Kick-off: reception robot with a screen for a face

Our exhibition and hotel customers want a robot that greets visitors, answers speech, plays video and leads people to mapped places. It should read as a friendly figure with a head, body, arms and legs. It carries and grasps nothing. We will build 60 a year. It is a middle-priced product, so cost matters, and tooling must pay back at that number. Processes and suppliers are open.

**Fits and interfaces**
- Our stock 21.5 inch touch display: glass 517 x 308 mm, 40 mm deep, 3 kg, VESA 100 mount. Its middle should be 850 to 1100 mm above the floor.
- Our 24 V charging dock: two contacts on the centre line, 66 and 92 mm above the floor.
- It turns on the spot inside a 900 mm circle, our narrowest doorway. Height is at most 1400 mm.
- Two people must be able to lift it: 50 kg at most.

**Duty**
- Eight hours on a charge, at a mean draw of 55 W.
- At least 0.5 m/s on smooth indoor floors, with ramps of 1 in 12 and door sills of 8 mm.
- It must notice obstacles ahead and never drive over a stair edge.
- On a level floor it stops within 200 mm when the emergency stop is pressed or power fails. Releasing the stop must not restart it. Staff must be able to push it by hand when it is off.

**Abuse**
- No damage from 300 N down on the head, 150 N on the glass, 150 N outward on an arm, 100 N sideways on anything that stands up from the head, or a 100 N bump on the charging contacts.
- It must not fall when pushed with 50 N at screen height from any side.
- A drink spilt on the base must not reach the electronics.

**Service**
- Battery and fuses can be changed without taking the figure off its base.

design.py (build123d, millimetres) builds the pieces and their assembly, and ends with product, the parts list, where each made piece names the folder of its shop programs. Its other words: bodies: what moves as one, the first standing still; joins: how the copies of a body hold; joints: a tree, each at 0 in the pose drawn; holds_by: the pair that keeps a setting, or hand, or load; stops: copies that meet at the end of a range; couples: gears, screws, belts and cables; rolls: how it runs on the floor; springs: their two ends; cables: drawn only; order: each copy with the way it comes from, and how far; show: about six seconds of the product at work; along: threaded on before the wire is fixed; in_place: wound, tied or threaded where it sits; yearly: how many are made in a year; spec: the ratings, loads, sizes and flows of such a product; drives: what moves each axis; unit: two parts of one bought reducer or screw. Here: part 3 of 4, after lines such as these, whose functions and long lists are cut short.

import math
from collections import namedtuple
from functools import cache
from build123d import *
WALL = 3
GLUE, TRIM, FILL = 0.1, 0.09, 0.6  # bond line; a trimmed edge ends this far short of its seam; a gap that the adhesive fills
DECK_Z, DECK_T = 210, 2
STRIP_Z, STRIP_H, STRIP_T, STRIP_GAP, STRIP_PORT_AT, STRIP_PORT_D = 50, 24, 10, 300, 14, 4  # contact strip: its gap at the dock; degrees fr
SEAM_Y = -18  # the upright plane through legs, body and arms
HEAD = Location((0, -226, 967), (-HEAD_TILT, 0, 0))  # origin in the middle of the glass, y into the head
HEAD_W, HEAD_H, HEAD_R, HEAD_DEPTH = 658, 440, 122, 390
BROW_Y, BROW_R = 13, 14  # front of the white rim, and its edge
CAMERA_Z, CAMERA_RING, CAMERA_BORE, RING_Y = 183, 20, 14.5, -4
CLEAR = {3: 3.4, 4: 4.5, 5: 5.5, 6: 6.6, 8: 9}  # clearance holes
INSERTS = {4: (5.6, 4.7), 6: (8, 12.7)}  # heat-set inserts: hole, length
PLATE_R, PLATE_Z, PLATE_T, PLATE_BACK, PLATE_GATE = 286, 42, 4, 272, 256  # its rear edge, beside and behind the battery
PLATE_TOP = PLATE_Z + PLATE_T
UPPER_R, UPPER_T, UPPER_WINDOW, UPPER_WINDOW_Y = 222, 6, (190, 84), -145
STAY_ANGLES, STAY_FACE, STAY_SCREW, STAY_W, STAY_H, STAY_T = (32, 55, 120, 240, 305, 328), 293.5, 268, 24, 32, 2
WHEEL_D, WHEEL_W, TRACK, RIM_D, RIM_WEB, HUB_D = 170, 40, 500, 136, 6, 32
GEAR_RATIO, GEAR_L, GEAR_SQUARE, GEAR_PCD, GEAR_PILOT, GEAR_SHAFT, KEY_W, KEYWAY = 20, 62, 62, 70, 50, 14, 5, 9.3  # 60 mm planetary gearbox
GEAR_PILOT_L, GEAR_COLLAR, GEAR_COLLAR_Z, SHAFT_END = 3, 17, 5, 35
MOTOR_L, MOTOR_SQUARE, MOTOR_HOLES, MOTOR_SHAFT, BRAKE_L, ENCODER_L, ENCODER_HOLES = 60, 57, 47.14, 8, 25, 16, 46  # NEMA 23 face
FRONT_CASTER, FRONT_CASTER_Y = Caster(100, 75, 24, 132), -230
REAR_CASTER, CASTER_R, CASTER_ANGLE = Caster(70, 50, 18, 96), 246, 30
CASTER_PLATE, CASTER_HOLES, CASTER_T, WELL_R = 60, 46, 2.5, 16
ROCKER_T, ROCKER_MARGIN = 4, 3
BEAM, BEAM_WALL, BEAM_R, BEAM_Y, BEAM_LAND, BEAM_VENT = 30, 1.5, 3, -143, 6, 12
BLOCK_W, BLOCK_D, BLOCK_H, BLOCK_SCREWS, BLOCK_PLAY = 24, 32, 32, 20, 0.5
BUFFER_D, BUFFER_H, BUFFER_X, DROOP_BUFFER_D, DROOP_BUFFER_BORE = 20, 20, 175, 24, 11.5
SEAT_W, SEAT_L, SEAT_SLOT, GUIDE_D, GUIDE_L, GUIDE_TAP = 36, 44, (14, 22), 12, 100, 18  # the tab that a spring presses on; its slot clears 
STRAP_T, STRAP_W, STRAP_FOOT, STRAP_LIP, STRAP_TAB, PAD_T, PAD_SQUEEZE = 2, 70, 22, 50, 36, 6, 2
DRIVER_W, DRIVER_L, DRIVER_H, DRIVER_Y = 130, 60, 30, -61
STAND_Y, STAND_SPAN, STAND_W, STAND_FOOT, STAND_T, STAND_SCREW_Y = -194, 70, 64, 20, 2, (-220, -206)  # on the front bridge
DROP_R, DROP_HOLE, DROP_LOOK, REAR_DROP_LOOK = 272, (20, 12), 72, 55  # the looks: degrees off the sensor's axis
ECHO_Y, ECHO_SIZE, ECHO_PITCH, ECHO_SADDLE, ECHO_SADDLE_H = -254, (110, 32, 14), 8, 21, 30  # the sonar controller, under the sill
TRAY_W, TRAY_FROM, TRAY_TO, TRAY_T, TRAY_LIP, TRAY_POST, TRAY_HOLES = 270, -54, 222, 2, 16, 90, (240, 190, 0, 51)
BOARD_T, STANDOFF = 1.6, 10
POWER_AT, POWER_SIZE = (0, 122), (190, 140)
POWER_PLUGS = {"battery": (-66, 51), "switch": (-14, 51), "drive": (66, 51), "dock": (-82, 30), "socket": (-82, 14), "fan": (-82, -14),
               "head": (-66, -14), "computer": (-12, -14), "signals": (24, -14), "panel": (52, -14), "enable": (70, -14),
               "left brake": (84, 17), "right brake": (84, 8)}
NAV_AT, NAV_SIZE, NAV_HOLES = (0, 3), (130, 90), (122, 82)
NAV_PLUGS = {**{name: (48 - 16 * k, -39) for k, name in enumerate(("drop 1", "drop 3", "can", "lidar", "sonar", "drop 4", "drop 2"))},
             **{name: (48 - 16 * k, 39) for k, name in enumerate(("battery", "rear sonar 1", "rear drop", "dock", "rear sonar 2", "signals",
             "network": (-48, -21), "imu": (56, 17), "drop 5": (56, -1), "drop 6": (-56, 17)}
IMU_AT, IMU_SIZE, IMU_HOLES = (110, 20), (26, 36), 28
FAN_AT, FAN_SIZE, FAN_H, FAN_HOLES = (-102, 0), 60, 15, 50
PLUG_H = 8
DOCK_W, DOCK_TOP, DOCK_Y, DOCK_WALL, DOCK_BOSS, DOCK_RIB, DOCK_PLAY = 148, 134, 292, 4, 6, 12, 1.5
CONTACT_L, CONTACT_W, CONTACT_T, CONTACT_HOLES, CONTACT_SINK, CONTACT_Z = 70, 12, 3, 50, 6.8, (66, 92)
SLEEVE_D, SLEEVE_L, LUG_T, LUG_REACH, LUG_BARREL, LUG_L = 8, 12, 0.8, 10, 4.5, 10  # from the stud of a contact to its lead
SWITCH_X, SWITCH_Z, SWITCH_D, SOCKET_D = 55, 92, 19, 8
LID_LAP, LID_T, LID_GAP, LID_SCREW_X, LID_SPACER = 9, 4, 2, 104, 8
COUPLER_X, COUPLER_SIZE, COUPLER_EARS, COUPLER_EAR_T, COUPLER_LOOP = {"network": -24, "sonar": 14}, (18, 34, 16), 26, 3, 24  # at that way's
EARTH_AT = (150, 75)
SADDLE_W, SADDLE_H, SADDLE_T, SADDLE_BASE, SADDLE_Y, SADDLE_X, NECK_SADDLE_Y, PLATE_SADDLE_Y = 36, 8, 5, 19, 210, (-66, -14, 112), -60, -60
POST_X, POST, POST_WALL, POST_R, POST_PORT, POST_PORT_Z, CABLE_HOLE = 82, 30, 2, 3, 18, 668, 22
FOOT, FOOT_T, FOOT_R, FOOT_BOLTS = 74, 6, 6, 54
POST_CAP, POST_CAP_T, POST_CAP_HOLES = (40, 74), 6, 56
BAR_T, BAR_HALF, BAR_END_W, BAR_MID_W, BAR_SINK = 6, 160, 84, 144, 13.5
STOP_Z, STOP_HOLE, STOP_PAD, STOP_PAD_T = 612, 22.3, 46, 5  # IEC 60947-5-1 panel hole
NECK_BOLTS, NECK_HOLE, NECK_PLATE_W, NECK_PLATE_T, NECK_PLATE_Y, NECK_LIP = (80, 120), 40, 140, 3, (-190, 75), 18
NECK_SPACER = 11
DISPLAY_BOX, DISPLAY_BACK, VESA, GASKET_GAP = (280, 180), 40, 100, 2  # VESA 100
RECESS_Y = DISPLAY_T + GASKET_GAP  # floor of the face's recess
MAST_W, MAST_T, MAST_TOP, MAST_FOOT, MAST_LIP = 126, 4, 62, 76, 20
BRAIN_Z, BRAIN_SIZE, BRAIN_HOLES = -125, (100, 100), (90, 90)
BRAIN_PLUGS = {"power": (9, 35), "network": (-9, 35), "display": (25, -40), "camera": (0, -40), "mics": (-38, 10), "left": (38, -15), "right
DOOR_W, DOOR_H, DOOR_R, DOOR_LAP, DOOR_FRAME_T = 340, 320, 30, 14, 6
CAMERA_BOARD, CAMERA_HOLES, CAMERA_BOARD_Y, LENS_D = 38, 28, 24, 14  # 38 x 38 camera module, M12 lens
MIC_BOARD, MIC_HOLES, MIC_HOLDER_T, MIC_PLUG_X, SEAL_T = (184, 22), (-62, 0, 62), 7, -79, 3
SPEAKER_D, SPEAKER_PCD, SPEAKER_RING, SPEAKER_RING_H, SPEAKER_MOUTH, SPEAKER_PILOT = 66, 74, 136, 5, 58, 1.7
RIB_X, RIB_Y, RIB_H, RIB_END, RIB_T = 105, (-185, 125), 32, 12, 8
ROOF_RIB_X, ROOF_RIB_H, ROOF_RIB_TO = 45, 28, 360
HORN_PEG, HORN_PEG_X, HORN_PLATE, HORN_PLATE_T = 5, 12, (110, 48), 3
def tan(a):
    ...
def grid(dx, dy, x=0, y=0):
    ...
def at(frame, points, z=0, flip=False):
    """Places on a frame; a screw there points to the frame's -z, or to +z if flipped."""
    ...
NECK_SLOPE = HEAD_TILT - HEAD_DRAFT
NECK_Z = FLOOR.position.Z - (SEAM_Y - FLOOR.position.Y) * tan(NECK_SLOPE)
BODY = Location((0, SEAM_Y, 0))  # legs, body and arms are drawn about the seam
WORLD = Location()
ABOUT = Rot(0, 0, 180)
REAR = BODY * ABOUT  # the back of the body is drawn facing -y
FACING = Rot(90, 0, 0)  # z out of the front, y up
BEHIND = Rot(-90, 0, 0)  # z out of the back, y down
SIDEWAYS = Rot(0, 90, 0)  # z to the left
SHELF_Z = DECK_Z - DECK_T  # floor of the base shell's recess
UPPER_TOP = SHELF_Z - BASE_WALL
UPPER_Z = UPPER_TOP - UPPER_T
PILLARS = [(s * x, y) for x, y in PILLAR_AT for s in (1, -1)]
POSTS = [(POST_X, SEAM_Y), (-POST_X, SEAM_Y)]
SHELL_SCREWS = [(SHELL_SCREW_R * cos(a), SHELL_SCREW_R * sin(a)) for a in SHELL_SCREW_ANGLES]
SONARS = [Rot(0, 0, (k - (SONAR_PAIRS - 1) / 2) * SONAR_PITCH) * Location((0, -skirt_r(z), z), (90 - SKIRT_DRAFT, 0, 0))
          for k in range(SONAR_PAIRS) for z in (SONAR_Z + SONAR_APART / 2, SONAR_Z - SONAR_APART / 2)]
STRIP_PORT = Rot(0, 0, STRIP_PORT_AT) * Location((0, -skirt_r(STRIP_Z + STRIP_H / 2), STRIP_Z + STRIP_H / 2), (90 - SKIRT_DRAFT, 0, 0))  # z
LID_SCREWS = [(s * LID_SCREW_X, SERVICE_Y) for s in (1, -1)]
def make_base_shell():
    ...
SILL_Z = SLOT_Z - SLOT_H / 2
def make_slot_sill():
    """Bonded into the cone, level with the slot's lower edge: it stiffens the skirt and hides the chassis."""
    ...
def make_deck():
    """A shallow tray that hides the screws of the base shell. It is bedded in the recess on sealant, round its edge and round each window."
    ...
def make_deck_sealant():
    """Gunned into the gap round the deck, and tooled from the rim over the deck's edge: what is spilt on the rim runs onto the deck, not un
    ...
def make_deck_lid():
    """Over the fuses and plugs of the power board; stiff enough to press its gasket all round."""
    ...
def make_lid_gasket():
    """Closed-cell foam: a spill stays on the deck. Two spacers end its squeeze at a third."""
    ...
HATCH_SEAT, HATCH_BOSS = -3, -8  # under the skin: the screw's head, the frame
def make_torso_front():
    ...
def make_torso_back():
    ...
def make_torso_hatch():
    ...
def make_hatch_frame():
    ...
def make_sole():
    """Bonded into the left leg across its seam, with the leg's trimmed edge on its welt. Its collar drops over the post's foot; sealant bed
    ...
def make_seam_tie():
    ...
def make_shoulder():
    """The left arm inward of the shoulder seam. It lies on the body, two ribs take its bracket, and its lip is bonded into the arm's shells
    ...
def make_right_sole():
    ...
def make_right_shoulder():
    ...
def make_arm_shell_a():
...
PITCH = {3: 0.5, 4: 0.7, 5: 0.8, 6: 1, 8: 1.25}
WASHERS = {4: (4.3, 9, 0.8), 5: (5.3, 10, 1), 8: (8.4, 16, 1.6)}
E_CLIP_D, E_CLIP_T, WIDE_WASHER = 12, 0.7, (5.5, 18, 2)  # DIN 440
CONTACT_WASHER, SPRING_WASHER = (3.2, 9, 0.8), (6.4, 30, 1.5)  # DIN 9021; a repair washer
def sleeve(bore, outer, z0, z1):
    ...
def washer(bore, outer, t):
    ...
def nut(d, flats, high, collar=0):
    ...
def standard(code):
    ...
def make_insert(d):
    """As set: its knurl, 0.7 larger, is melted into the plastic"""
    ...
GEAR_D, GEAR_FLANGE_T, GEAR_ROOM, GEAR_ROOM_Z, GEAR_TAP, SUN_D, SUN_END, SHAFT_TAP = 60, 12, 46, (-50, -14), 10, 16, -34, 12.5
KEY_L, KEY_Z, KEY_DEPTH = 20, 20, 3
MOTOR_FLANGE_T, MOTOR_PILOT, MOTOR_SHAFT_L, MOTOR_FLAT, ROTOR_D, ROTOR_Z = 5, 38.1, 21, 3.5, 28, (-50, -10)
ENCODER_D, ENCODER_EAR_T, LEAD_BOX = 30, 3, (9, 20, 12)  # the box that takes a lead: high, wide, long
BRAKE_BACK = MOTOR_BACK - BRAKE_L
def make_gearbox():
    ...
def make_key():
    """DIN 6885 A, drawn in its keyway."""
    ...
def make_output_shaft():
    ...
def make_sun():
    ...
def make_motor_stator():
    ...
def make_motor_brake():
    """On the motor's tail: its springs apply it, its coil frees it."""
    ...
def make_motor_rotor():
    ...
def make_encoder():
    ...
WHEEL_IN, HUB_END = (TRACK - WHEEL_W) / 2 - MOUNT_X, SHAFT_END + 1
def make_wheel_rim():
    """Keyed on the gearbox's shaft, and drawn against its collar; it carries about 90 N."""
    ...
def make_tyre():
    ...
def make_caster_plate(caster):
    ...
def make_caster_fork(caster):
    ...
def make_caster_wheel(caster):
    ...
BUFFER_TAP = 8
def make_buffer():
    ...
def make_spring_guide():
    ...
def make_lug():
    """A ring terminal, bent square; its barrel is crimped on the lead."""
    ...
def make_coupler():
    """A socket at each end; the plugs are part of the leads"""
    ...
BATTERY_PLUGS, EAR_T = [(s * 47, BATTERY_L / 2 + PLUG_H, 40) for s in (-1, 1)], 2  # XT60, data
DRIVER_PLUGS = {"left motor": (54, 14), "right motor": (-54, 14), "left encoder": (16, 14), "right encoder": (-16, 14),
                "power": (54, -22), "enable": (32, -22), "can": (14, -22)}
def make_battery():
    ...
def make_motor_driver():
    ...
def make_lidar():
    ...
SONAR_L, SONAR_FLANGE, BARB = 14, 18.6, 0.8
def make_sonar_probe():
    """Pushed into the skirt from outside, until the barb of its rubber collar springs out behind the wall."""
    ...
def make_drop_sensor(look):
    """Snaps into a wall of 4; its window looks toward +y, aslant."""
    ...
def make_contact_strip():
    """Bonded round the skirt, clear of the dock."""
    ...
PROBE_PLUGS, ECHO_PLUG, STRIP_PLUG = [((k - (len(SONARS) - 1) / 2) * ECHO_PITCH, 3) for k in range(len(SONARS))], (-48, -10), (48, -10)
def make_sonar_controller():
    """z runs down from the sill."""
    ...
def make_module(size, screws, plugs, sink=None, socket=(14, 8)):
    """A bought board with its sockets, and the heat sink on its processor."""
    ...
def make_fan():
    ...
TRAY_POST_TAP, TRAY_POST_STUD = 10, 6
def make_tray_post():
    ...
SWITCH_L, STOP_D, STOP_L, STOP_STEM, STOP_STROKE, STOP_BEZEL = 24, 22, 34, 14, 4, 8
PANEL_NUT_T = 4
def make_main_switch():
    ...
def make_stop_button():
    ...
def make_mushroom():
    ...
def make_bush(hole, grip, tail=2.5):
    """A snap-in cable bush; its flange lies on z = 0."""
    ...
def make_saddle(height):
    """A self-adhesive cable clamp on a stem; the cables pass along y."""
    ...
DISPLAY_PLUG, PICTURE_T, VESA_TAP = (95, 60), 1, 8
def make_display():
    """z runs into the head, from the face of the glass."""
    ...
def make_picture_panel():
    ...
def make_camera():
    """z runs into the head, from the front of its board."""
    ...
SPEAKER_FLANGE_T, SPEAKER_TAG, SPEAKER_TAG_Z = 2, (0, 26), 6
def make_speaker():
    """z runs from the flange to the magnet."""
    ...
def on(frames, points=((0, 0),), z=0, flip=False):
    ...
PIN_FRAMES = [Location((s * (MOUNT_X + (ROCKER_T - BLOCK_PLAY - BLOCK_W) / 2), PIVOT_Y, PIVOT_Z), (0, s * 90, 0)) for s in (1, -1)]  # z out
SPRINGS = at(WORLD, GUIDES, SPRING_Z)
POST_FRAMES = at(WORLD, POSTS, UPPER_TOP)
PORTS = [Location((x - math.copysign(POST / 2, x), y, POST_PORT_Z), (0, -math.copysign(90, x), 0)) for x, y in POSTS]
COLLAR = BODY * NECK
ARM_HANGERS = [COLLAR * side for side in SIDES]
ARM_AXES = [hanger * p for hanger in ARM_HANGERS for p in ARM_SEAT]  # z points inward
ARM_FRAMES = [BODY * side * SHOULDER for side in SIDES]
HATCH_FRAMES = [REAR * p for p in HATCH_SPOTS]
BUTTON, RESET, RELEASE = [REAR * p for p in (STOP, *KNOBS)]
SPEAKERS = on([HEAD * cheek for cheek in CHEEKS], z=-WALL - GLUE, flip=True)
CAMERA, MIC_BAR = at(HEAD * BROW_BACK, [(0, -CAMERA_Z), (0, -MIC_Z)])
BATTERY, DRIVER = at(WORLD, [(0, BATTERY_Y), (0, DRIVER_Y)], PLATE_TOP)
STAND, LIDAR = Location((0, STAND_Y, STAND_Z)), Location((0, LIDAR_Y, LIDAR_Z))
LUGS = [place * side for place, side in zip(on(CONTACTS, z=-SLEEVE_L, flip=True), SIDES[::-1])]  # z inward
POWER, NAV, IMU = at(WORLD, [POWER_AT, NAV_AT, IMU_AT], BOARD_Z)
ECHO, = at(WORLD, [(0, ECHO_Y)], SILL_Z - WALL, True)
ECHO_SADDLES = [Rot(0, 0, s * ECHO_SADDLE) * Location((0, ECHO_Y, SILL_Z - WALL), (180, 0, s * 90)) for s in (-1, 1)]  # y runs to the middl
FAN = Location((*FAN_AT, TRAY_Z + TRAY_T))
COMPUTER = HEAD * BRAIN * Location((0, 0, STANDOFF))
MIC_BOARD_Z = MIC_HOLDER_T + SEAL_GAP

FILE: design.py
DOOR_SEAT = -WALL - GLUE
HORN_BACK = HEAD * CROWN * Location((0, 0, -WALL - GLUE - HORN_PLATE_T))
SHIM = WASHERS[4][2]
LOFT = 20  # cables cross the tray this far over its sockets
LOFT_Z = BOARD_Z + BOARD_T + PLUG_H + LOFT
PLATE_SADDLE = Location((COUPLER_X["sonar"], PLATE_SADDLE_Y, UPPER_Z), (180, 0, 0))
NECK_SADDLE, NECK_SADDLE_H = COLLAR * Location((0, NECK_SADDLE_Y, MAST_SOLE)), 50

STANDARD = {  # name: size, places
    "Gearbox screw": ("ISO4762 M5x12", on(DRIVES, GEAR_SCREWS, ROCKER_T)),
    "Motor screw": ("ISO4762 M4x12", on(DRIVES, MOTOR_SCREWS, -GEAR_L - MOTOR_FLANGE_T, True)),
    "Encoder screw": ("ISO4762 M3x8", on(DRIVES, ENCODER_SCREWS, BRAKE_BACK - ENCODER_EAR_T, True)),
    "Wheel screw": ("ISO4762 M5x12", on(DRIVES, z=HUB_END + WIDE_WASHER[2])),
    "Caster screw": ("ISO7380 M5x8", [p for well, caster in zip(WELLS, CASTERS) for p in at(well, CASTER_SCREWS, caster.height - CASTER_T, True)]),
    "Bridge screw": ("ISO7380 M5x8", at(WORLD, BRIDGE_SCREWS, BRIDGE_Z, True)),
    "Block screw": ("ISO4762 M5x45", at(WORLD, PIVOT_SCREWS, PLATE_Z, True)),
    "Block washer": ("ISO7089 M5", at(WORLD, PIVOT_SCREWS, PLATE_TOP + BLOCK_H)),
    "Block nut": ("ISO10511 M5", at(WORLD, PIVOT_SCREWS, PLATE_TOP + BLOCK_H + WASHERS[5][2])),
    "Pivot clip": ("DIN6799 6", [p for pin in PIN_FRAMES for p in on([pin], z=PIN_GRIP / 2) + on([pin], z=-PIN_GRIP / 2, flip=True)]),
    "Buffer screw": ("ISO7380 M6x10", at(WORLD, BUFFERS, PLATE_Z, True)),
    "Guide screw": ("ISO7380 M6x16", at(WORLD, GUIDES, PLATE_Z, True)),
    "Spring screw": ("ISO7380 M6x16", on(SPRINGS, z=SPRING_L + SPRING_WASHER[2])),
    "Battery screw": ("ISO7380 M4x6", at(BATTERY, grid(*STRAP_HOLES), STRAP_T)),
    "Driver screw": ("ISO7380 M4x6", at(DRIVER, grid(*DRIVER_HOLES), EAR_T)),
    "Stand screw": ("ISO7380 M4x6", at(WORLD, STAND_SCREWS, STAND_Z + STAND_T)),
    "Lidar screw": ("ISO7380 M3x6", at(LIDAR, LIDAR_SCREWS, -STAND_T, True)),
    "Dock screw": ("ISO7380 M4x10", at(PANEL, TAB_SCREWS)),
    "Contact screw": ("ISO10642 M3x20", on(CONTACTS, CONTACT_SCREWS, CONTACT_T)),
    "Contact nut": ("ISO10511 M3", on(CONTACTS, CONTACT_SCREWS, -DOCK_BOSS - DOCK_WALL - CONTACT_WASHER[2], True)),
    "Contact stud": ("STUD M4x25", on(CONTACTS, z=CONTACT_T, flip=True)),
    "Lug washer": ("ISO7089 M4", on(LUGS, z=LUG_T)),
    "Lug nut": ("ISO10511 M4", on(LUGS, z=LUG_T + SHIM)),
    "Charging socket": ("JACK 5.5x2.1", [SOCKET]),
    "Socket nut": ("ISO4035 M8x1", on([SOCKET], z=-DOCK_WALL, flip=True)),
    "Stay nut": ("CLINCH M5", at(WORLD, STAY_SCREWS, PLATE_TOP + STAY_T)),
    "Stay screw": ("ISO7380 M5x8", at(WORLD, STAY_SCREWS, PLATE_Z, True)),
    "Earth screw": ("ISO7380 M4x4", at(WORLD, [EARTH_AT], PLATE_TOP)),
    "Stay pad": ("FOOT 10x3", [s * Location((STAY_FACE, 0, PLATE_TOP + STAY_PAD_Z), (0, -90, 0)) for s in STAYS]),
    "Tray screw": ("ISO7380 M4x8", at(WORLD, grid(*TRAY_HOLES), TRAY_Z + TRAY_T)),
    "Board standoff": ("STANDOFF M3x10", at(WORLD, BOARD_SCREWS, TRAY_Z)),
    "Board screw": ("ISO7380 M3x6", at(WORLD, BOARD_SCREWS, BOARD_Z + BOARD_T)),
    "Fan nut": ("CLINCH M4", at(WORLD, FAN_SCREWS, TRAY_Z, True)),
    "Fan screw": ("ISO7380 M4x20", at(WORLD, FAN_SCREWS, TRAY_Z + TRAY_T + FAN_H)),
    "Lower pillar screw": ("ISO4017 M6x16", at(WORLD, PILLARS, PLATE_Z, True)),
    "Upper pillar screw": ("ISO7380 M6x16", at(WORLD, PILLARS, UPPER_TOP)),
    "Shell nut": ("CLINCH M5", at(WORLD, SHELL_SCREWS, UPPER_Z, True)),
    "Shell screw": ("ISO10642 M5x16", at(WORLD, SHELL_SCREWS, SHELF_Z)),
    "Lid nut": ("CLINCH M4", at(WORLD, LID_SCREWS, UPPER_Z, True)),
    "Lid screw": ("ISO7380 M4x25", at(WORLD, LID_SCREWS, DECK_Z + LID_GAP + LID_T)),
    "Coupler screw": ("ISO7380 M3x8", on(COUPLERS.values(), COUPLER_HOLES, COUPLER_EAR_T)),
    "Foot bolt": ("ISO4762 M8x25", on(POST_FRAMES, FOOT_HOLES, FOOT_T)),
    "Foot washer": ("ISO7089 M8", on(POST_FRAMES, FOOT_HOLES, -UPPER_T, True)),
    "Foot nut": ("ISO10511 M8", on(POST_FRAMES, FOOT_HOLES, -UPPER_T - WASHERS[8][2], True)),
    "Crossbar screw": ("ISO7380 M6x12", at(COLLAR, CAP_SCREWS)),

    "Neck bolt": ("ISO4762 M6x12", at(COLLAR, grid(*NECK_BOLTS), MAST_SOLE)),
    "Arm screw": ("ISO7380 M6x16", on(ARM_AXES, z=BAR_T)),
    "Arm bolt": ("ISO10642 M6x12", on(ARM_HANGERS, ARM_BOLTS[::2])),
    "Hatch screw": ("ISO7380 M4x10", on(HATCH_FRAMES, z=HATCH_SEAT)),
    "Door screw": ("ISO7380 M4x8", at(HEAD * DOOR, DOOR_SCREWS, DOOR_SEAT + WALL)),
    "Horn insert": ("INSERT M6x10", on([HEAD * CROWN], flip=True)),
    "Horn screw": ("ISO7380 M6x16", on([HORN_BACK], flip=True)),
    "Speaker screw": ("TAPPING 2.2x6.5", on(SPEAKERS, SPEAKER_SCREWS, SPEAKER_RING_H + SPEAKER_FLANGE_T)),
    "Camera screw": ("TAPPING 2.2x6.5", at(CAMERA, grid(CAMERA_HOLES, CAMERA_HOLES), CAMERA_HOLDER_T + BOARD_T)),
    "Microphone screw": ("TAPPING 2.2x6.5", at(MIC_BAR, MIC_SCREWS, MIC_BOARD_Z + BOARD_T)),
    "Bracket stud": ("STUD M4x15", at(COLLAR, STUDS, WALL)),
    "Bracket washer": ("ISO7089 M4", at(COLLAR, STUDS, MAST_SOLE + MAST_T)),
    "Bracket nut": ("ISO10511 M4", at(COLLAR, STUDS, MAST_SOLE + MAST_T + SHIM)),
    "Computer standoff": ("STANDOFF M3x10", at(HEAD * BRAIN, grid(*BRAIN_HOLES))),
    "Computer screw": ("ISO7380 M3x6", at(COMPUTER, grid(*BRAIN_HOLES), BOARD_T)),
    "Display washer": ("ISO7089 M4", at(HEAD * MAST, grid(VESA, VESA), MAST_T)),
    "Display screw": ("ISO7380 M4x10", at(HEAD * MAST, grid(VESA, VESA), MAST_T + SHIM))}
HEAT_SET = {  # name: thread, places
    "Arm insert": (6, ARM_AXES), "Hatch insert": (4, on(HATCH_FRAMES, z=HATCH_BOSS)), "Door insert": (4, at(HEAD * DOOR, DOOR_SCREWS, DOOR_SEAT))}


def each(part, places):
    return [place * part for place in places]


def fitted(name):
    size, places = (STANDARD | HEAT_SET)[name]
    return each(standard(size) if name in STANDARD else make_insert(size), places)


if __name__ == "__main__":
    assembly = Compound(children=[
        WORLD * make_lower_plate(),  # Lower plate-1
        WORLD * make_left_rocker(),  # Left rocker-1
        WORLD * make_right_rocker(),  # Right rocker-1
        Location((0, BEAM_Y, BEAM_Z + BEAM / 2)) * SIDEWAYS * make_rocker_beam(),  # Rocker beam-1
        *each(make_gearbox(), DRIVES),  # Gearbox
        *each(make_sun(), DRIVES),  # Gearbox sun
        *each(make_output_shaft(), DRIVES),  # Gearbox shaft
        *each(make_key(), DRIVES),  # Key
        *each(make_motor_stator(), DRIVES),  # Motor stator
        *each(make_motor_rotor(), DRIVES),  # Motor rotor
        *each(make_motor_brake(), DRIVES),  # Motor brake
        *each(make_encoder(), DRIVES),  # Encoder
        *each(make_wheel_rim(), DRIVES),  # Wheel rim
        *each(make_tyre(), DRIVES),  # Tyre
        *each(washer(*WIDE_WASHER), on(DRIVES, z=HUB_END)),  # Wheel washer
        *each(make_caster_plate(REAR_CASTER), WELLS[:2]),  # Caster plate
        *each(make_caster_fork(REAR_CASTER), CASTER_FRAMES[:2]),  # Caster fork
        *each(make_caster_wheel(REAR_CASTER), CASTER_FRAMES[:2]),  # Caster wheel
        *each(make_caster_bridge(REAR_CASTER), on(WELLS[:2], z=BRIDGE_Z)),  # Caster bridge
        WELLS[2] * make_caster_plate(FRONT_CASTER),  # Front caster plate-1
        CASTER_FRAMES[2] * make_caster_fork(FRONT_CASTER),  # Front caster fork-1
        CASTER_FRAMES[2] * make_caster_wheel(FRONT_CASTER),  # Front caster wheel-1
        WELLS[2] * Location((0, 0, BRIDGE_Z)) * make_front_bridge(),  # Front bridge-1
        *each(make_pivot_block(), at(WORLD, BLOCKS, PLATE_TOP)),  # Pivot block
        *each(make_pivot_pin(), PIN_FRAMES),  # Pivot pin
        *each(make_buffer(), at(WORLD, BUFFERS, PLATE_TOP)),  # Rocker buffer
        *each(make_spring_guide(), at(WORLD, GUIDES, PLATE_TOP)),  # Spring guide
        *each(sleeve(DROOP_BUFFER_BORE, DROOP_BUFFER_D, 0, BUFFER_H), at(WORLD, GUIDES, PLATE_TOP)),  # Droop buffer
        *each(make_rocker_spring(), SPRINGS),  # Rocker spring
        *each(washer(*SPRING_WASHER), on(SPRINGS, z=SPRING_L)),  # Spring washer
        *each(make_drop_sensor(DROP_LOOK), DROPS),  # Drop sensor
        REAR_DROP * make_drop_sensor(REAR_DROP_LOOK),  # Rear drop sensor-1
        BATTERY * make_battery(),  # Battery-1
        *each(make_battery_pad(), on([BATTERY, BATTERY * ABOUT], z=STRAP_H - PAD_T)),  # Battery pad
        *each(make_battery_bracket(), (BATTERY, BATTERY * ABOUT)),  # Battery bracket
        DRIVER * make_motor_driver(),  # Motor driver-1
        STAND * make_lidar_bracket(),  # Lidar bracket-1
        LIDAR * make_lidar(),  # Lidar-1
        WORLD * make_dock_block(),  # Dock block-1
        *each(make_dock_contact(), CONTACTS),  # Dock contact
        *each(washer(*CONTACT_WASHER), on(CONTACTS, CONTACT_SCREWS, -DOCK_BOSS - DOCK_WALL, True)),  # Contact washer
        *each(sleeve(WASHERS[4][0], SLEEVE_D, 0, SLEEVE_L), on(CONTACTS, flip=True)),  # Contact sleeve
        *each(make_lug(), LUGS),  # Contact lug
        *each(make_sonar_probe(), REAR_SONARS),  # Rear sonar
        RECEIVER * make_sonar_probe(),  # Dock receiver-1
        SWITCH * make_main_switch(),  # Main switch-1
        SWITCH * Location((0, 0, -DOCK_WALL - PANEL_NUT_T)) * nut(SWITCH_D, SWITCH_D + 3, PANEL_NUT_T),  # Switch nut-1
        *each(make_shell_bracket(), on(STAYS, z=PLATE_TOP)),  # Shell bracket
        *each(make_tray_post(), at(WORLD, grid(*TRAY_HOLES), PLATE_TOP)),  # Tray post
        Location((0, 0, TRAY_Z)) * make_control_tray(),  # Control tray-1
        POWER * make_power_board(),  # Power board-1
        NAV * make_module(NAV_SIZE, grid(*NAV_HOLES), NAV_PLUGS.values(), 36, (10, 8)),  # Navigation computer-1
        IMU * make_module(IMU_SIZE, IMU_SCREWS, [(0, 0)]),  # Inertial sensor-1
        FAN * make_fan(),  # Fan-1
        *each(make_saddle(LOFT_Z - TRAY_Z - TRAY_T), at(WORLD, [(x, SADDLE_Y) for x in SADDLE_X], TRAY_Z + TRAY_T)),  # Tray saddle
        *each(make_pillar(), at(WORLD, PILLARS, PLATE_TOP)),  # Pillar
        Location((0, 0, UPPER_Z)) * make_upper_plate(),  # Upper plate-1
        COUPLERS["network"] * make_coupler(),  # Network coupler-1
        COUPLERS["sonar"] * make_coupler(),  # Sonar coupler-1
        PLATE_SADDLE * make_saddle(COUPLER_SIZE[2] / 2),  # Plate saddle-1
        *each(make_post_foot(), POST_FRAMES),  # Post foot
        *each(make_post(), on(POST_FRAMES, z=FOOT_T)),  # Post
        *each(make_post_cap(), at(COLLAR, [(x, 0) for x, y in POSTS], -BAR_T - POST_CAP_T)),  # Post cap
        *each(make_bush(CABLE_HOLE, UPPER_T, FOOT_T + 1), on(POST_FRAMES, z=-UPPER_T, flip=True)),  # Foot bush
        *each(make_bush(POST_PORT, POST_WALL), PORTS),  # Port bush
        WORLD * make_base_shell(),  # Base shell-1
        Location((0, 0, SILL_Z - WALL)) * make_slot_sill(),  # Slot sill-1
        *each(make_sonar_probe(), SONARS),  # Sonar probe
        ECHO * make_sonar_controller(),  # Sonar controller-1
        WORLD * make_contact_strip(),  # Contact strip-1
        *each(make_saddle(ECHO_SADDLE_H), ECHO_SADDLES),  # Sill saddle
        WORLD * make_deck(),  # Deck-1
        WORLD * make_deck_sealant(),  # Deck sealant-1
        Location((0, 0, DECK_Z + LID_GAP - SEAL_T)) * make_lid_gasket(),  # Lid gasket-1
        *each(sleeve(WASHERS[4][0], LID_SPACER, 0, LID_GAP), at(WORLD, LID_SCREWS, DECK_Z)),  # Lid spacer
        Location((0, 0, DECK_Z + LID_GAP)) * make_deck_lid(),  # Deck lid-1
        BODY * make_torso_front(),  # Torso front-1
        REAR * make_torso_back(),  # Torso back-1
        BODY * make_sole(),  # Left sole-1
        BODY * make_right_sole(),  # Right sole-1
        *each(make_seam_tie(), (BODY, REAR)),  # Seam tie
        BODY * make_badge(),  # Badge-1
        BODY * make_badge_seat(),  # Badge seat-1
        REAR * make_hatch_frame(),  # Hatch frame-1
        REAR * make_torso_hatch(),  # Torso hatch-1
        BUTTON * make_stop_button(),  # Stop button-1
        BUTTON * make_mushroom(),  # Mushroom-1
        BUTTON * Location((0, 0, -STOP_PAD_T - PANEL_NUT_T)) * nut(STOP_D, STOP_D + 5, PANEL_NUT_T),  # Stop button nut-1
        RESET * make_main_switch(),  # Reset button-1
        RELEASE * make_main_switch(),  # Release button-1
        *each(nut(SWITCH_D, SWITCH_D + 3, PANEL_NUT_T), on([RESET, RELEASE], z=-STOP_PAD_T - PANEL_NUT_T)),  # Button nut
        COLLAR * make_crossbar(),  # Crossbar-1
        *each(make_arm_bracket(), ARM_HANGERS),  # Arm bracket
        BODY * make_shoulder(),  # Left shoulder-1
        BODY * make_right_shoulder(),  # Right shoulder-1
        *each(make_arm_shell_a(), ARM_FRAMES),  # Arm shell A
        *each(make_arm_shell_b(), ARM_FRAMES),  # Arm shell B
        HEAD * make_head_shell(),  # Head shell-1
        *each(make_floor_rib(), [COLLAR * Plane.YZ.offset(x - RIB_T / 2).location * Location((0, WALL + GLUE, 0)) for x in (RIB_X, -RIB_X)]),  # Floor rib
        *each(make_roof_rib(), at(HEAD, [(ROOF_RIB_X, 0), (-ROOF_RIB_X, 0)], HEAD_H / 2)),  # Roof rib
        HEAD * make_head_rim(),  # Head rim-1
        *each(make_rim_cleat(), [HEAD * c for c in CLEATS]),  # Rim cleat
        HEAD * Location((0, -GLUE, 0)) * make_face_plate(),  # Face-1
        HEAD * Location((0, BROW_Y, CAMERA_Z)) * FACING * make_camera_ring(),  # Camera ring-1
        *each(make_mic_ring(), at(HEAD * FACING, MICS, -BROW_Y)),  # Microphone ring
        HEAD * CROWN * make_horn(),  # Horn-1
        HORN_BACK * make_horn_plate(),  # Horn plate-1
        HEAD * DOOR * Location((0, 0, DOOR_SEAT - DOOR_FRAME_T)) * make_door_frame(),  # Door frame-1
        HEAD * DOOR * Location((0, 0, DOOR_SEAT)) * make_head_hatch(),  # Head hatch-1
        *each(make_speaker_ring(), SPEAKERS),  # Speaker ring
        *each(make_speaker(), on(SPEAKERS, z=SPEAKER_RING_H)),  # Speaker
        CAMERA * make_camera_holder(),  # Camera holder-1
        CAMERA * Location((0, 0, CAMERA_HOLDER_T)) * make_camera(),  # Camera-1
        MIC_BAR * make_mic_holder(),  # Microphone holder-1
        MIC_BAR * Location((0, 0, MIC_HOLDER_T)) * make_mic_seal(),  # Microphone seal-1
        MIC_BAR * Location((0, 0, MIC_BOARD_Z)) * make_mic_board(),  # Microphone board-1
        *each(sleeve(CLEAR[6], NECK_SPACER, 0, WALL), at(COLLAR, grid(*NECK_BOLTS))),  # Neck spacer
        COLLAR * Location((0, 0, WALL)) * make_neck_plate(),  # Neck plate-1
        COLLAR * Location((0, 0, MAST_SOLE)) * make_bush(NECK_HOLE, MAST_SOLE + BAR_T),  # Neck bush-1
        NECK_SADDLE * make_saddle(NECK_SADDLE_H),  # Neck saddle-1
        HEAD * make_display_bracket(),  # Display bracket-1
        COMPUTER * make_module(BRAIN_SIZE, grid(*BRAIN_HOLES), BRAIN_PLUGS.values(), 40),  # Interface computer-1
        HEAD * FACING * Location((0, 0, -RECESS_Y)) * make_display_gasket(),  # Display gasket-1
        HEAD * BEHIND * make_display(),  # Display-1
        HEAD * BEHIND * make_picture_panel(),  # Picture panel-1
        *fitted("Gearbox screw"),  # Gearbox screw
        *fitted("Motor screw"),  # Motor screw
        *fitted("Encoder screw"),  # Encoder screw
        *fitted("Wheel screw"),  # Wheel screw
        *fitted("Caster screw"),  # Caster screw
        *fitted("Bridge screw"),  # Bridge screw
        *fitted("Block screw"),  # Block screw
        *fitted("Block washer"),  # Block washer
        *fitted("Block nut"),  # Block nut
        *fitted("Pivot clip"),  # Pivot clip
        *fitted("Buffer screw"),  # Buffer screw
        *fitted("Guide screw"),  # Guide screw
        *fitted("Spring screw"),  # Spring screw
        *fitted("Battery screw"),  # Battery screw
        *fitted("Driver screw"),  # Driver screw
        *fitted("Stand screw"),  # Stand screw
        *fitted("Lidar screw"),  # Lidar screw
        *fitted("Dock screw"),  # Dock screw
        *fitted("Contact screw"),  # Contact screw
        *fitted("Contact nut"),  # Contact nut
        *fitted("Contact stud"),  # Contact stud
        *fitted("Lug washer"),  # Lug washer
        *fitted("Lug nut"),  # Lug nut
        *fitted("Charging socket"),  # Charging socket
        *fitted("Socket nut"),  # Socket nut
        *fitted("Stay nut"),  # Stay nut
        *fitted("Stay screw"),  # Stay screw
        *fitted("Earth screw"),  # Earth screw
        *fitted("Stay pad"),  # Stay pad
        *fitted("Tray screw"),  # Tray screw
        *fitted("Board standoff"),  # Board standoff
        *fitted("Board screw"),  # Board screw
        *fitted("Fan nut"),  # Fan nut
        *fitted("Fan screw"),  # Fan screw
        *fitted("Lower pillar screw"),  # Lower pillar screw
        *fitted("Upper pillar screw"),  # Upper pillar screw
        *fitted("Shell nut"),  # Shell nut
        *fitted("Shell screw"),  # Shell screw
        *fitted("Lid nut"),  # Lid nut
        *fitted("Lid screw"),  # Lid screw
        *fitted("Coupler screw"),  # Coupler screw
        *fitted("Foot bolt"),  # Foot bolt
        *fitted("Foot washer"),  # Foot washer
        *fitted("Foot nut"),  # Foot nut
        *fitted("Crossbar screw"),  # Crossbar screw
        *fitted("Neck bolt"),  # Neck bolt
        *fitted("Arm insert"),  # Arm insert
        *fitted("Arm screw"),  # Arm screw
        *fitted("Arm bolt"),  # Arm bolt
        *fitted("Hatch insert"),  # Hatch insert
        *fitted("Hatch screw"),  # Hatch screw
        *fitted("Door insert"),  # Door insert
        *fitted("Door screw"),  # Door screw
        *fitted("Horn insert"),  # Horn insert
        *fitted("Horn screw"),  # Horn screw
        *fitted("Speaker screw"),  # Speaker screw
        *fitted("Camera screw"),  # Camera screw
        *fitted("Microphone screw"),  # Microphone screw
        *fitted("Bracket stud"),  # Bracket stud
        *fitted("Bracket washer"),  # Bracket washer
        *fitted("Bracket nut"),  # Bracket nut
        *fitted("Computer standoff"),  # Computer standoff
        *fitted("Computer screw"),  # Computer screw
        *fitted("Display washer"),  # Display washer
        *fitted("Display screw"),  # Display screw
    ])


# ---------------------------------------------------------------- the product
def spot(frame, *point):
    return [round(v, 3) for v in (frame * Location(point or (0, 0, 0))).position]


def way(frame, *toward):
    return [round(v, 5) for v in (frame * Location(toward or (0, 0, 1))).position - frame.position]


def copies(name, count=0, lot=0):
    """The copies of a piece; with a count, those of one lot of that many."""
    count = count or len((STANDARD | HEAT_SET)[name][1])
    return [f"{name}-{lot * count + k + 1}" for k in range(count)]


def put(names, frame=WORLD, travel=60):
    """A step of the order: the copies come from the frame's +z, or from its -z if the travel is under 0."""
    return {"put": [names] if isinstance(names, str) else names, "from": way(frame, 0, 0, math.copysign(1, travel)), "travel": abs(travel)}


def group(name, first, *more):
    return {"group": name, "steps": [{"put": [first]}, *more]}


def made(folder, material, finish, **more):
    return {"folder": folder, "material": material, "finish": finish, **more}


def bought(name, material, finish, grams, **more):
    return {"bought": name, "material": material, "finish": finish, "grams": grams, **more}


def tapped(points, d, z0, z1, pitch=0, male=False):
    return [{"male": male, "d": d, "pitch": pitch or PITCH[d], "from": [x, y, z0], "to": [x, y, z1]} for x, y in points]


def hinge(name, parent, frame, axis=(1, 0, 0), **more):
    return {"name": name, "type": "hinge", "on": parent, "moves": name, "at": spot(frame), "axis": list(axis), **more}


def cable(d, finish, *corners, start="base"):
    """A cable along straight runs, bent at four diameters, or as widely as the runs allow. start: the body that its first end is on."""
    points = [Vector(c) for c in corners]
    runs = [(b - a).normalized() for a, b in zip(points, points[1:])]
    lengths = [(b - a).length for a, b in zip(points, points[1:])]
    course = [(points[0], runs[0])]
    for k, (corner, a, b) in enumerate(zip(points[1:], runs, runs[1:])):
        back = min(4 * d * tan(a.get_angle(b) / 2), lengths[k] / (1.05 if k == 0 else 2.05), lengths[k + 1] / (1.05 if k == len(runs) - 2 else 2.05))
        course += [(corner - a * back, a), (corner + b * back, b)]
    course.append((points[-1], runs[-1]))
    return {"d": d, "finish": finish, "through": [["base" if k else start, [round(v, 2) for v in p], [round(v, 4) for v in w]] for k, (p, w) in enumerate(course)]}


def pair(d, across, *corners):
    """Plus and minus, side by side."""
    return [cable(d, finish, *(Vector(c) + Vector(across) * s for c in corners)) for s, finish in ((1, "red plastic"), (-1, "black plastic"))]


def plug(frame, place, rise, top=BOARD_T + PLUG_H):
    """A socket's mouth, and the corner over it."""
    return [spot(frame, *place, top), spot(frame, *place, top + rise)]


def jumper(d, a, b, finish="black plastic"):
    return cable(d, finish, *a, *b[::-1])


LANE_X, FORE_Y, AFT_Y, POLE = 152, TRAY_FROM - 14, 257, 3.6  # cables drop beside the tray, before it, and behind the battery
BRAKE_LANE_Y, DROP_LANE_Y, BEND = 54, 100, 32  # where these leads rise; a run with room for two bends
POWER_LEADS = {name: plug(POWER, place, LOFT) for name, place in POWER_PLUGS.items()}
NAV_LEADS = {name: plug(NAV, place, LOFT - 2) for name, place in NAV_PLUGS.items()}
BRAIN_LEADS = {name: plug(COMPUTER, place, 30) for name, place in BRAIN_PLUGS.items()}


def from_aft(start, lane, saddle, aside):
    """From a terminal, up behind the battery and through a saddle on the tray."""
    x = SADDLE_X[saddle] + aside
    return [start, (start[0], AFT_Y + lane, start[2]), (start[0], AFT_Y + lane, LOFT_Z), (x, SADDLE_Y + 16, LOFT_Z), (x, SADDLE_Y - 12, LOFT_Z)]


def riser(k, y, lead):
    """From a board up one post, to the height of its port."""
    x = POSTS[k][0]
    return [*lead, (x, SEAM_Y + y, lead[1][2]), (x, SEAM_Y + y, POST_PORT_Z)]


def to_head(y, name):
    x = BRAIN_PLUGS[name][0]
    mouth, corner = BRAIN_LEADS[name]
    return [(x, SEAM_Y + y - (NECK_Z - POST_PORT_Z) * tan(NECK_SLOPE), POST_PORT_Z),
            spot(NECK_SADDLE, x, y - NECK_SADDLE_Y, NECK_SADDLE_H), spot(NECK_SADDLE, x, -12, NECK_SADDLE_H), corner, mouth]


def from_fore(name, *corners):
    """To the navigation computer, up before the tray."""
    mouth, corner = NAV_LEADS[name]
    return [*corners, (mouth[0], FORE_Y, corners[-1][2]), (mouth[0], FORE_Y, corner[2]), corner, mouth]


def aft_lead(name, start, lane, aside):
    """To the navigation computer, past the power board."""
    return cable(3, "black plastic", *from_aft(start, lane, 2, aside), (SADDLE_X[2] + aside, POWER_AT[1] - 50 + aside, LOFT_Z - 2), *NAV_LEADS[name][::-1])


def drop_lead(k):
    """Those in front pass over the rocker, those behind rise beside the tray."""
    name, corners = f"drop {k + 1}", plug(DROPS[k], (0, 0), -(62, 72, 44)[k // 2], -SONAR_L)
    x, y, z = corners[1]
    if y < 0:
        return cable(3, "black plastic", *from_fore(name, *corners))
    lane = math.copysign(LANE_X, x)
    return cable(3, "black plastic", *corners, (lane + math.copysign(BEND, x), DROP_LANE_Y, z), (lane, DROP_LANE_Y, z), (lane, DROP_LANE_Y, LOFT_Z - 2), *NAV_LEADS[name][::-1])


def coupler_plug(name, end, run):
    """A coupler's mouth, in front (1) or under the deck lid (-1), and the corner before it."""
    return [spot(COUPLERS[name], 0, end * (COUPLER_SIZE[1] / 2 + out), COUPLER_SIZE[2] / 2) for out in (0, run)]


def patch_lead(name, d, finish):
    """From the navigation computer aft, and round into its coupler."""
    mouth, corner = coupler_plug(name, -1, 1.5 * BEND)
    x = mouth[0] + math.copysign(COUPLER_LOOP, mouth[0])
    return cable(d, finish, *NAV_LEADS[name], (x, mouth[1], LOFT_Z - 2), (x, corner[1], LOFT_Z - 2), corner, mouth)


def sonar_lead():
    """It hangs on the shell and the upper plate alone, and rises behind the lidar."""
    mouth, low = plug(ECHO, ECHO_PLUG, BEND, ECHO_SIZE[2] + PLUG_H)
    end, high = coupler_plug("sonar", 1, COUPLERS["sonar"].position.Y - PLATE_SADDLE_Y + BEND / 2)
    return cable(4, "black plastic", mouth, low, (low[0], BEAM_Y, low[2]), (low[0], high[1] - BEND, high[2]), high, end)


def driver_plug(name, below=0):
    return plug(DRIVER, DRIVER_PLUGS[name], LOFT_Z - below - PLATE_TOP - DRIVER_H - PLUG_H, DRIVER_H + PLUG_H)


def drive_lead(k, side, part, d, radius, z):
    x, y, top = spot(DRIVES[k], -radius - LEAD_BOX[0] / 2, 0, z)
    mouth = spot(DRIVER, *DRIVER_PLUGS[f"{side} {part}"], DRIVER_H + PLUG_H)
    return cable(d, "black plastic", (x, -LEAD_BOX[1] / 2, top), (*mouth[:2], top), mouth, start="rocker")


def brake_lead(k, side):
    x, y, top = spot(DRIVES[k], -(MOTOR_SQUARE + LEAD_BOX[0]) / 2, 0, BRAKE_BACK + BRAKE_L / 2)
    lane, y = math.copysign(LANE_X, x), BRAKE_LANE_Y
    return cable(3, "black plastic", (x, LEAD_BOX[1] / 2, top), (x, y, top), (lane, y, top), (lane, y, LOFT_Z), *POWER_LEADS[f"{side} brake"][::-1], start="rocker")


def strip_lead():
    """In through the skirt, and up between the probes and the front bridge."""
    start, bend = spot(STRIP_PORT, 0, 0, GLUE), spot(STRIP_PORT, 0, 0, -18)
    mouth, corner = plug(ECHO, STRIP_PLUG, 39, ECHO_SIZE[2] + PLUG_H)
    return cable(2.5, "black plastic", start, bend, (*bend[:2], corner[2]), corner, mouth)


def probe_lead(k):
    """Plugged on the bench, and short; the outer four of each side pass a saddle under the sill."""
    half, place = len(SONARS) // 2, PROBE_PLUGS[k]
    rank = k - half if k >= half else half - 1 - k
    corners = [spot(SONARS[k], 0, 0, -SONAR_L), spot(SONARS[k], 0, 0, -SONAR_L - 18)]
    if rank > 1:
        corners += [spot(ECHO_SADDLES[k >= half], math.copysign(1, place[0]) * (21 - 6 * rank), y, ECHO_SADDLE_H) for y in (-12, 12)]
    mouth, corner = plug(ECHO, place, 14, ECHO_SIZE[2] + PLUG_H)
    return cable(2.5, "black plastic", *corners, (*corner[:2], min(corner[2], corners[-1][2])), mouth)

def caster_steps(k, name, bridge):
    """A rear caster's wheel stands under one screw, which comes in from the side."""
    screws = copies("Caster screw", 4, k)
    covered = [screws.pop(3 - k)] if CASTERS[k] == REAR_CASTER else []
    return [group(name, bridge, put([caster_copy(k, part) for part in ("plate", "fork", "wheel")], travel=-40), put(screws, travel=-80),
                  *[{"put": [screw], "path": [[0, 0, -12], [0, CASTER_PLATE, 0]]} for screw in covered]),
            put(f"@{name}", travel=-90), put(copies("Bridge screw", 4, k), travel=-70)]


def caster_copy(k, part):
    return f"Caster {part}-{k + 1}" if CASTERS[k] == REAR_CASTER else f"Front caster {part}-1"


def drive_steps(k, side):
    """Onto one cheek of the welded rocker: its pivot, then the drive from inside and the wheel from outside."""
    drive = DRIVES[k]
    one = lambda *names: [f"{name}-{k + 1}" for name in names]
    return [
        put(one("Pivot block"), travel=70), put(one("Pivot pin"), PIN_FRAMES[k]), put(copies("Pivot clip", 2, k), travel=60),
        put(f"@{side} drive", drive, -45), put(copies("Gearbox screw", 4, k), drive),
        put(one("Key"), drive * Rot(0, -90, 0), -60), put(one("Wheel rim", "Tyre"), drive), put(one("Wheel washer"), drive, 40), put(one("Wheel screw"), drive, 40)]


def motor_steps(k, side):
    drive = DRIVES[k]
    one = lambda *names: [f"{name}-{k + 1}" for name in names]
    return {"group": f"{side} drive", "steps": [
        {"put": one("Gearbox", "Gearbox sun", "Gearbox shaft")},
        put(one("Motor stator", "Motor rotor", "Motor brake"), drive, -40), put(copies("Motor screw", 4, k), drive, -100),
        put(one("Encoder"), drive, -30), put(copies("Encoder screw", 2, k), drive, -30)]}


def arm_steps(k, side, front, back):
    inward = ARM_AXES[4 * k]
    return [
        group(f"{side} arm", f"{side.title()} shoulder-1", put(copies("Arm insert", 4, k), inward, 90),
              put(f"{front}-{k + 1}", FACING, 130), put(f"{back}-{k + 1}", BEHIND, 130),
              put(f"Arm bracket-{k + 1}", inward, 90), put(copies("Arm screw", 4, k), inward, 120)),
        put(f"@{side} arm", inward, -200), put(copies("Arm bolt", 2, k), COLLAR)]


HANDS = ("left", "right")
CORNERS = ["rear left", "rear right", "front"]
STEEL, ZINC, POWDER, WHITE, GREEN = "mild steel S235", "zinc steel", "black paint", "white paint", "#1c8a3c paint"
GEARBOX = f"planetary gearbox 60 mm {GEAR_RATIO}:1"
MOTOR = "brushless motor 57 mm 24 V 63 W 3000 rpm with Hall sensors and spring-applied brake 0.16 N m"
PUSH_BUTTON = "momentary push button 19 mm, 24 V 2 A"
WHEEL = f"drive wheel {WHEEL_D} x {WHEEL_W}, rubber on aluminium, keyed bore {GEAR_SHAFT}"
CASTER, LARGE_CASTER = f"swivel castor {REAR_CASTER.wheel} mm, polyurethane, 40 kg", f"swivel castor {FRONT_CASTER.wheel} mm, polyurethane, 60 kg"
E_STOP, DISPLAY = "emergency stop switch 22 mm, latching, normally closed, 24 V 3 A", "open-frame touch display 21.5 inch 1920 x 1080, 12 V 16 W"
ONE = [(0, 0)]
UP_THE_HEAD = way(HEAD, 0, 0, 76)

product = {
    "name": "Screen-head reception robot",
    "yearly": 60,
    "pieces": {
        "Base shell": made("base_shell", "ABS", WHITE, inside="black plastic"),
        "Slot sill": made("slot_sill", "ABS", WHITE),
        "Deck": made("deck", "ABS", GREEN),
        "Deck lid": made("deck_lid", "aluminium 5052-H32", GREEN),
        "Lid gasket": made("lid_gasket", "foam", "black foam"),
        "Torso front": made("torso_front", "ABS", WHITE),
        "Torso back": made("torso_back", "ABS", WHITE),
        "Torso hatch": made("torso_hatch", "PA12", WHITE),
        "Hatch frame": made("hatch_frame", "PA12", "white plastic"),
        "Left sole": made("left_sole", "PA12", "white plastic"),
        "Right sole": made("right_sole", "PA12", "white plastic"),
        "Seam tie": made("seam_tie", "PA12", "white plastic"),
        "Left shoulder": made("left_shoulder", "PA12", WHITE),
        "Right shoulder": made("right_shoulder", "PA12", WHITE),
        "Arm shell A": made("arm_shell_a", "ABS", WHITE),
        "Arm shell B": made("arm_shell_b", "ABS", WHITE),
        "Badge": made("badge", "resin", "#1c9a44 paint"),
        "Badge seat": made("badge_seat", "resin", WHITE),
        "Head shell": made("head_shell", "ABS", WHITE),
        "Head rim": made("head_rim", "ABS", WHITE),
        "Rim cleat": made("rim_cleat", "ABS", "white plastic"),
        "Floor rib": made("floor_rib", "ABS", "white plastic"),
        "Roof rib": made("roof_rib", "ABS", "white plastic"),
        "Face": made("face", "ABS", "black paint"),
        "Camera ring": made("camera_ring", "aluminium 6061-T6", "aluminium"),
        "Microphone ring": made("microphone_ring", "aluminium 6061-T6", "aluminium"),
        "Horn": made("horn", "resin", WHITE),
        "Horn plate": made("horn_plate", "aluminium 5052-H32", "aluminium"),
        "Door frame": made("door_frame", "ABS", "white plastic"),
        "Head hatch": made("head_hatch", "ABS", WHITE),
        "Speaker ring": made("speaker_ring", "ABS", "black plastic"),
        "Camera holder": made("camera_holder", "PA12", "black plastic"),
        "Microphone holder": made("microphone_holder", "PA12", "black plastic"),
        "Microphone seal": made("microphone_seal", "foam", "black foam"),
        "Microphone board": made("microphone_board", "FR4", "green plastic"),
        "Display gasket": made("display_gasket", "foam", "black foam"),
        "Display bracket": made("display_bracket", "aluminium 5052-H32", "aluminium"),
        "Neck plate": made("neck_plate", STEEL, ZINC),
        "Crossbar": made("crossbar", STEEL, ZINC),
        "Arm bracket": made("arm_bracket", STEEL, ZINC),
        "Post": made("post", STEEL, POWDER),
        "Post foot": made("post_foot", STEEL, POWDER),
        "Post cap": made("post_cap", STEEL, POWDER),
        "Upper plate": made("upper_plate", "aluminium 5052-H32", "aluminium"),
        "Pillar": made("pillar", "aluminium 6061-T6", "aluminium"),
        "Lower plate": made("lower_plate", STEEL, POWDER),
        "Left rocker": made("left_rocker", STEEL, POWDER),
        "Right rocker": made("right_rocker", STEEL, POWDER),
        "Rocker beam": made("rocker_beam", STEEL, POWDER),
        "Rocker spring": made("rocker_spring", "stainless steel 304", "stainless steel"),
        "Caster bridge": made("caster_bridge", STEEL, ZINC),
        "Front bridge": made("front_bridge", STEEL, ZINC),
        "Pivot block": made("pivot_block", "acetal (POM)", "black plastic"),
        "Pivot pin": made("pivot_pin", "stainless steel 303", "stainless steel"),
        "Battery bracket": made("battery_bracket", STEEL, ZINC),
        "Battery pad": made("battery_pad", "foam", "black foam"),
        "Lidar bracket": made("lidar_bracket", "aluminium 5052-H32", POWDER),
        "Control tray": made("control_tray", "aluminium 5052-H32", "aluminium"),
        "Power board": made("power_board", "FR4", "green plastic"),
        "Shell bracket": made("shell_bracket", STEEL, ZINC),
        "Dock block": made("dock_block", "PA12", "black plastic"),
        "Dock contact": made("dock_contact", "copper", "nickel"),
        "Gearbox": bought(GEARBOX, "steel", "blackened steel", 620, threads=tapped(GEAR_SCREWS, 5, 0, -GEAR_TAP) + tapped(MOTOR_SCREWS, 4, -GEAR_L, GEAR_TAP - GEAR_L)),
        "Gearbox sun": bought(GEARBOX, "steel", "steel", 40),
        "Gearbox shaft": bought(GEARBOX, "steel", "steel", 290, threads=tapped(ONE, 5, SHAFT_END, SHAFT_END - SHAFT_TAP)),
        "Key": bought(f"parallel key DIN 6885 A {KEY_W} x {KEY_W} x {KEY_L}", "steel", "steel", 4),
        "Motor stator": bought(MOTOR, "steel", "black paint", 460),
        "Motor brake": bought(MOTOR, "steel", "blackened steel", 250, threads=tapped(ENCODER_SCREWS, 3, BRAKE_BACK, BRAKE_BACK + 7)),
        "Motor rotor": bought(MOTOR, "steel", "steel", 150),
        "Encoder": bought("magnetic encoder 1024 counts, 5 V", "PC", "black plastic", 20),
        "Wheel washer": bought("wide washer DIN 440, 5.5 x 18 x 2", "steel", ZINC, 4),
        "Rocker buffer": bought(f"rubber buffer {BUFFER_D} x {BUFFER_H}, 70 Shore A, M6 female", "rubber", "black rubber", 14, threads=tapped(ONE, 6, 0, BUFFER_TAP)),
        "Droop buffer": bought(f"hollow rubber buffer {DROOP_BUFFER_D} x {BUFFER_H}, bore {DROOP_BUFFER_BORE}", "rubber", "black rubber", 8),
        "Spring guide": bought(f"round spacer {GUIDE_D} x {GUIDE_L}, M6 female at both ends", "aluminium", "aluminium", 28,
                               threads=tapped(ONE, 6, 0, GUIDE_TAP) + tapped(ONE, 6, GUIDE_L, GUIDE_L - GUIDE_TAP)),
        "Spring washer": bought("repair washer 6.4 x 30 x 1.5", "steel", ZINC, 8),
        "Wheel rim": bought(WHEEL, "aluminium", "aluminium", 370),
        "Tyre": bought(WHEEL, "rubber", "black rubber", 360),
        "Caster plate": bought(CASTER, "steel", ZINC, 80),
        "Caster fork": bought(CASTER, "steel", ZINC, 70),
        "Caster wheel": bought(CASTER, "polyurethane", "dark grey plastic", 45),
        "Front caster plate": bought(LARGE_CASTER, "steel", ZINC, 80),
        "Front caster fork": bought(LARGE_CASTER, "steel", ZINC, 100),
        "Front caster wheel": bought(LARGE_CASTER, "polyurethane", "dark grey plastic", 100),
        "Battery": bought("lithium battery pack 24 V 20 Ah with protection board, thermistor and data port", "PVC", "blue plastic", 3400),
        "Motor driver": bought("two-channel brushless motor driver 24 V, 2 x 10 A, CAN, with enable input", "aluminium", "black paint", 300),
        "Lidar": bought("scanning lidar sensor 18 m, 5 V 2 W", "PC", "black plastic", 190, threads=tapped(LIDAR_SCREWS, 3, 0, 6)),
        "Sonar probe": bought("push-in ultrasonic sensor 16 mm, 40 kHz, with rubber collar", "rubber", "black rubber", 6),
        "Sonar controller": bought("12-channel ultrasonic controller with analogue input in a self-adhesive case, 5 V 0.5 W, RS485", "ABS", "black plastic", 60),
        "Contact strip": bought(f"self-adhesive contact strip {STRIP_H} x {STRIP_T}, 1.58 m, with end resistor", "rubber", "black rubber", 300),
        "Rear sonar": bought("push-in ultrasonic range sensor 16 mm, 5 V, serial, with rubber collar", "rubber", "black rubber", 7),
        "Dock receiver": bought("push-in infrared dock beacon sensor 16 mm, 5 V, with rubber collar", "rubber", "black rubber", 6),
        **{name: bought(f"snap-in infrared time-of-flight floor sensor, 5 V, 100 Hz, window at {look} degrees", "PC", "black plastic", 5)
           for name, look in (("Drop sensor", DROP_LOOK), ("Rear drop sensor", REAR_DROP_LOOK))},
        "Network coupler": bought("RJ45 coupler with screw ears", "ABS", "black plastic", 10),
        "Sonar coupler": bought("four-pole keyed plug coupler with screw ears", "ABS", "white plastic", 8),
        "Contact washer": bought("wide washer DIN 9021, 3.2 x 9 x 0.8", "steel", ZINC, 0.3),
        "Contact sleeve": bought(f"spacer sleeve {WASHERS[4][0]} x {SLEEVE_D} x {SLEEVE_L}", "brass", "nickel", 3.6),
        "Contact lug": bought("crimp ring terminal M4, angled, for 1.5 mm2", "copper", "tin", 1),
        "Deck sealant": bought("polyurethane adhesive sealant, from the cartridge", "polyurethane", "white plastic", 10),
        "Navigation computer": bought("navigation computer board with sensor ports, 5 V 6 W, with heat sink", "FR4", "green plastic", 90),
        "Inertial sensor": bought("six-axis inertial sensor board, 5 V", "FR4", "green plastic", 6),
        "Fan": bought("fan 60 mm 12 V 1 W with finger guard", "PBT", "black plastic", 35),
        "Tray post": bought(f"hexagon spacer M4 x {TRAY_POST}, male-female", "brass", "brass", 30,
                            threads=tapped(ONE, 4, TRAY_POST, TRAY_POST - TRAY_POST_TAP) + tapped(ONE, 4, 0, -TRAY_POST_STUD, male=True)),
        "Main switch": bought("latching push switch 19 mm, 24 V 20 A", "stainless steel", "stainless steel", 25, threads=tapped(ONE, SWITCH_D, 0, -14, 1, True)),
        "Switch nut": bought("panel nut M19 x 1", "brass", "nickel", 4, threads=tapped(ONE, SWITCH_D, 0, PANEL_NUT_T, 1)),
        "Stop button": bought(E_STOP, "PA6", "yellow plastic", 25, threads=tapped(ONE, STOP_D, 0, -16, 1, True)),
        "Mushroom": bought(E_STOP, "PA6", "red plastic", 15),
        "Stop button nut": bought("panel nut M22 x 1", "PA6", "black plastic", 2, threads=tapped(ONE, STOP_D, 0, PANEL_NUT_T, 1)),
        **{f"{name} button": bought(PUSH_BUTTON, "stainless steel", "stainless steel", 20, threads=tapped(ONE, SWITCH_D, 0, -14, 1, True)) for name in ("Reset", "Release")},
        "Button nut": bought("panel nut M19 x 1", "brass", "nickel", 4, threads=tapped(ONE, SWITCH_D, 0, PANEL_NUT_T, 1)),
        "Neck spacer": bought(f"spacer sleeve {CLEAR[6]} x {NECK_SPACER} x {WALL}", "steel", ZINC, 1.5),
        "Lid spacer": bought(f"spacer sleeve {WASHERS[4][0]} x {LID_SPACER} x {LID_GAP}", "PA6", "white plastic", 0.1),
        **{name: bought(f"heat-set insert M{d} x {INSERTS[d][1]}, for a hole of {INSERTS[d][0]}", "brass", "brass", {4: 0.5, 6: 2.5}[d], threads=tapped(ONE, d, 0, -INSERTS[d][1]))
           for name, (d, places) in HEAT_SET.items()},
        "Foot bush": bought(f"snap-in cable grommet {CABLE_HOLE} mm", "rubber", "black rubber", 2),
        "Port bush": bought(f"snap-in cable grommet {POST_PORT} mm", "rubber", "black rubber", 1),
        "Neck bush": bought(f"snap-in cable grommet {NECK_HOLE} mm", "rubber", "black rubber", 3),
        "Tray saddle": bought("self-adhesive stand-off cable clamp, 38 mm", "PA6", "white plastic", 3),
        "Sill saddle": bought("self-adhesive stand-off cable clamp, 30 mm", "PA6", "white plastic", 3),
        "Plate saddle": bought("self-adhesive cable clamp, 8 mm", "PA6", "white plastic", 2),
        "Neck saddle": bought("self-adhesive stand-off cable clamp, 50 mm", "PA6", "white plastic", 3),
        "Display": bought(DISPLAY, "steel", "black plastic", 2700, threads=tapped(grid(VESA, VESA), 4, DISPLAY_BACK, DISPLAY_BACK - VESA_TAP)),
        "Picture panel": bought(DISPLAY, "LCD", "#1d1f22 plastic", 320),
        "Interface computer": bought("Android interface board with amplifier and wireless, 12 V 8 W, with heat sink", "FR4", "green plastic", 120),
        "Camera": bought("USB camera module 2 MP with M12 lens, 5 V", "FR4", "black plastic", 20),
        "Speaker": bought("full-range loudspeaker 2.5 inch, 8 ohm 5 W", "steel", "black paint", 110),
        **{name: {"bought": code} for name, (code, places) in STANDARD.items()}},
    "bodies": {
        "base": [],
        "rocker": ["Rocker beam-1", "Left rocker-1", "Right rocker-1",
                   *(copy for name in ("Gearbox", "Motor stator", "Motor brake", "Encoder") for copy in copies(name, 2)),
                   *(copy for name in ("Gearbox screw", "Motor screw", "Encoder screw") for copy in copies(name))],
        **{f"{side} wheel": [f"{name}-{k + 1}" for name in ("Gearbox shaft", "Key", "Wheel rim", "Tyre", "Wheel washer", "Wheel screw")] for k, side in enumerate(HANDS)},
        **{f"{side} rotor": [f"Motor rotor-{k + 1}", f"Gearbox sun-{k + 1}"] for k, side in enumerate(HANDS)},
        **{f"{corner} swivel": [caster_copy(k, "fork")] for k, corner in enumerate(CORNERS)},
        **{f"{corner} caster": [caster_copy(k, "wheel")] for k, corner in enumerate(CORNERS)},
        "stop button": ["Mushroom-1"]},
    # In drives, casters, spring guides, pillars, crossbar and neck, screws without a nylon nut take medium threadlocker
    "joins": [
        *[[clip, f"Pivot pin-{k // 2 + 1}", "snap"] for k, clip in enumerate(copies("Pivot clip"))],
        *[[f"Post-{k}", f"Post {end}-{k}", "weld"] for k in (1, 2) for end in ("foot", "cap")],
        *[["Rocker beam-1", f"{side.title()} rocker-1", "weld"] for side in HANDS],  # a fillet all round, in a jig
        *[[f"Droop buffer-{k}", f"Spring guide-{k}", "press"] for k in (1, 2)],  # the rubber is stretched over the rod
        *[[f"Contact stud-{k}", f"Dock contact-{k}", "press"] for k in (1, 2)],
        *[[f"Foot bush-{k}", "Upper plate-1", "snap"] for k in (1, 2)],
        *[[f"Port bush-{k}", f"Post-{k}", "snap"] for k in (1, 2)],
        ["Neck bush-1", "Crossbar-1", "snap"],
        *[[copy, host, "press"] for name, host in (
            ("Board standoff", "Control tray-1"), ("Fan nut", "Control tray-1"), ("Shell nut", "Upper plate-1"), ("Lid nut", "Upper plate-1"),
            ("Bracket stud", "Neck plate-1"), ("Computer standoff", "Display bracket-1"), ("Hatch insert", "Hatch frame-1"),
            ("Door insert", "Door frame-1")) for copy in copies(name)],
        *[[copy, f"{side.title()} shoulder-1", "press"] for k, side in enumerate(HANDS) for copy in copies("Arm insert", 4, k)],
        *[[probe, "Base shell-1", "snap"] for probe in copies("Sonar probe", len(SONARS))],
        *[[f"Stay {part}-{k + 1}", f"Shell bracket-{k + 1}", how] for k in range(len(STAYS)) for part, how in (("nut", "press"), ("pad", "glue"))],
        *[[sensor, "Lower plate-1", "snap"] for sensor in copies("Drop sensor", len(DROPS))],
        *[[sensor, "Dock block-1", "snap"] for sensor in ("Rear sonar-1", "Rear sonar-2", "Dock receiver-1", "Rear drop sensor-1")],
        *[[inner, half, "glue"] for half in ("Torso front-1", "Torso back-1")
          for inner in ("Left sole-1", "Right sole-1", "Seam tie-1", "Seam tie-2")],
        *[[f"Arm shell {half}-{k + 1}", f"{side.title()} shoulder-1", "glue"] for k, side in enumerate(HANDS) for half in "AB"],
        *[[f"Arm shell A-{k}", f"Arm shell B-{k}", "glue"] for k in (1, 2)],
        *[[cleat, half, "glue"] for cleat in copies("Rim cleat", len(CLEATS)) + copies("Roof rib", 2) for half in ("Head rim-1", "Head shell-1")],
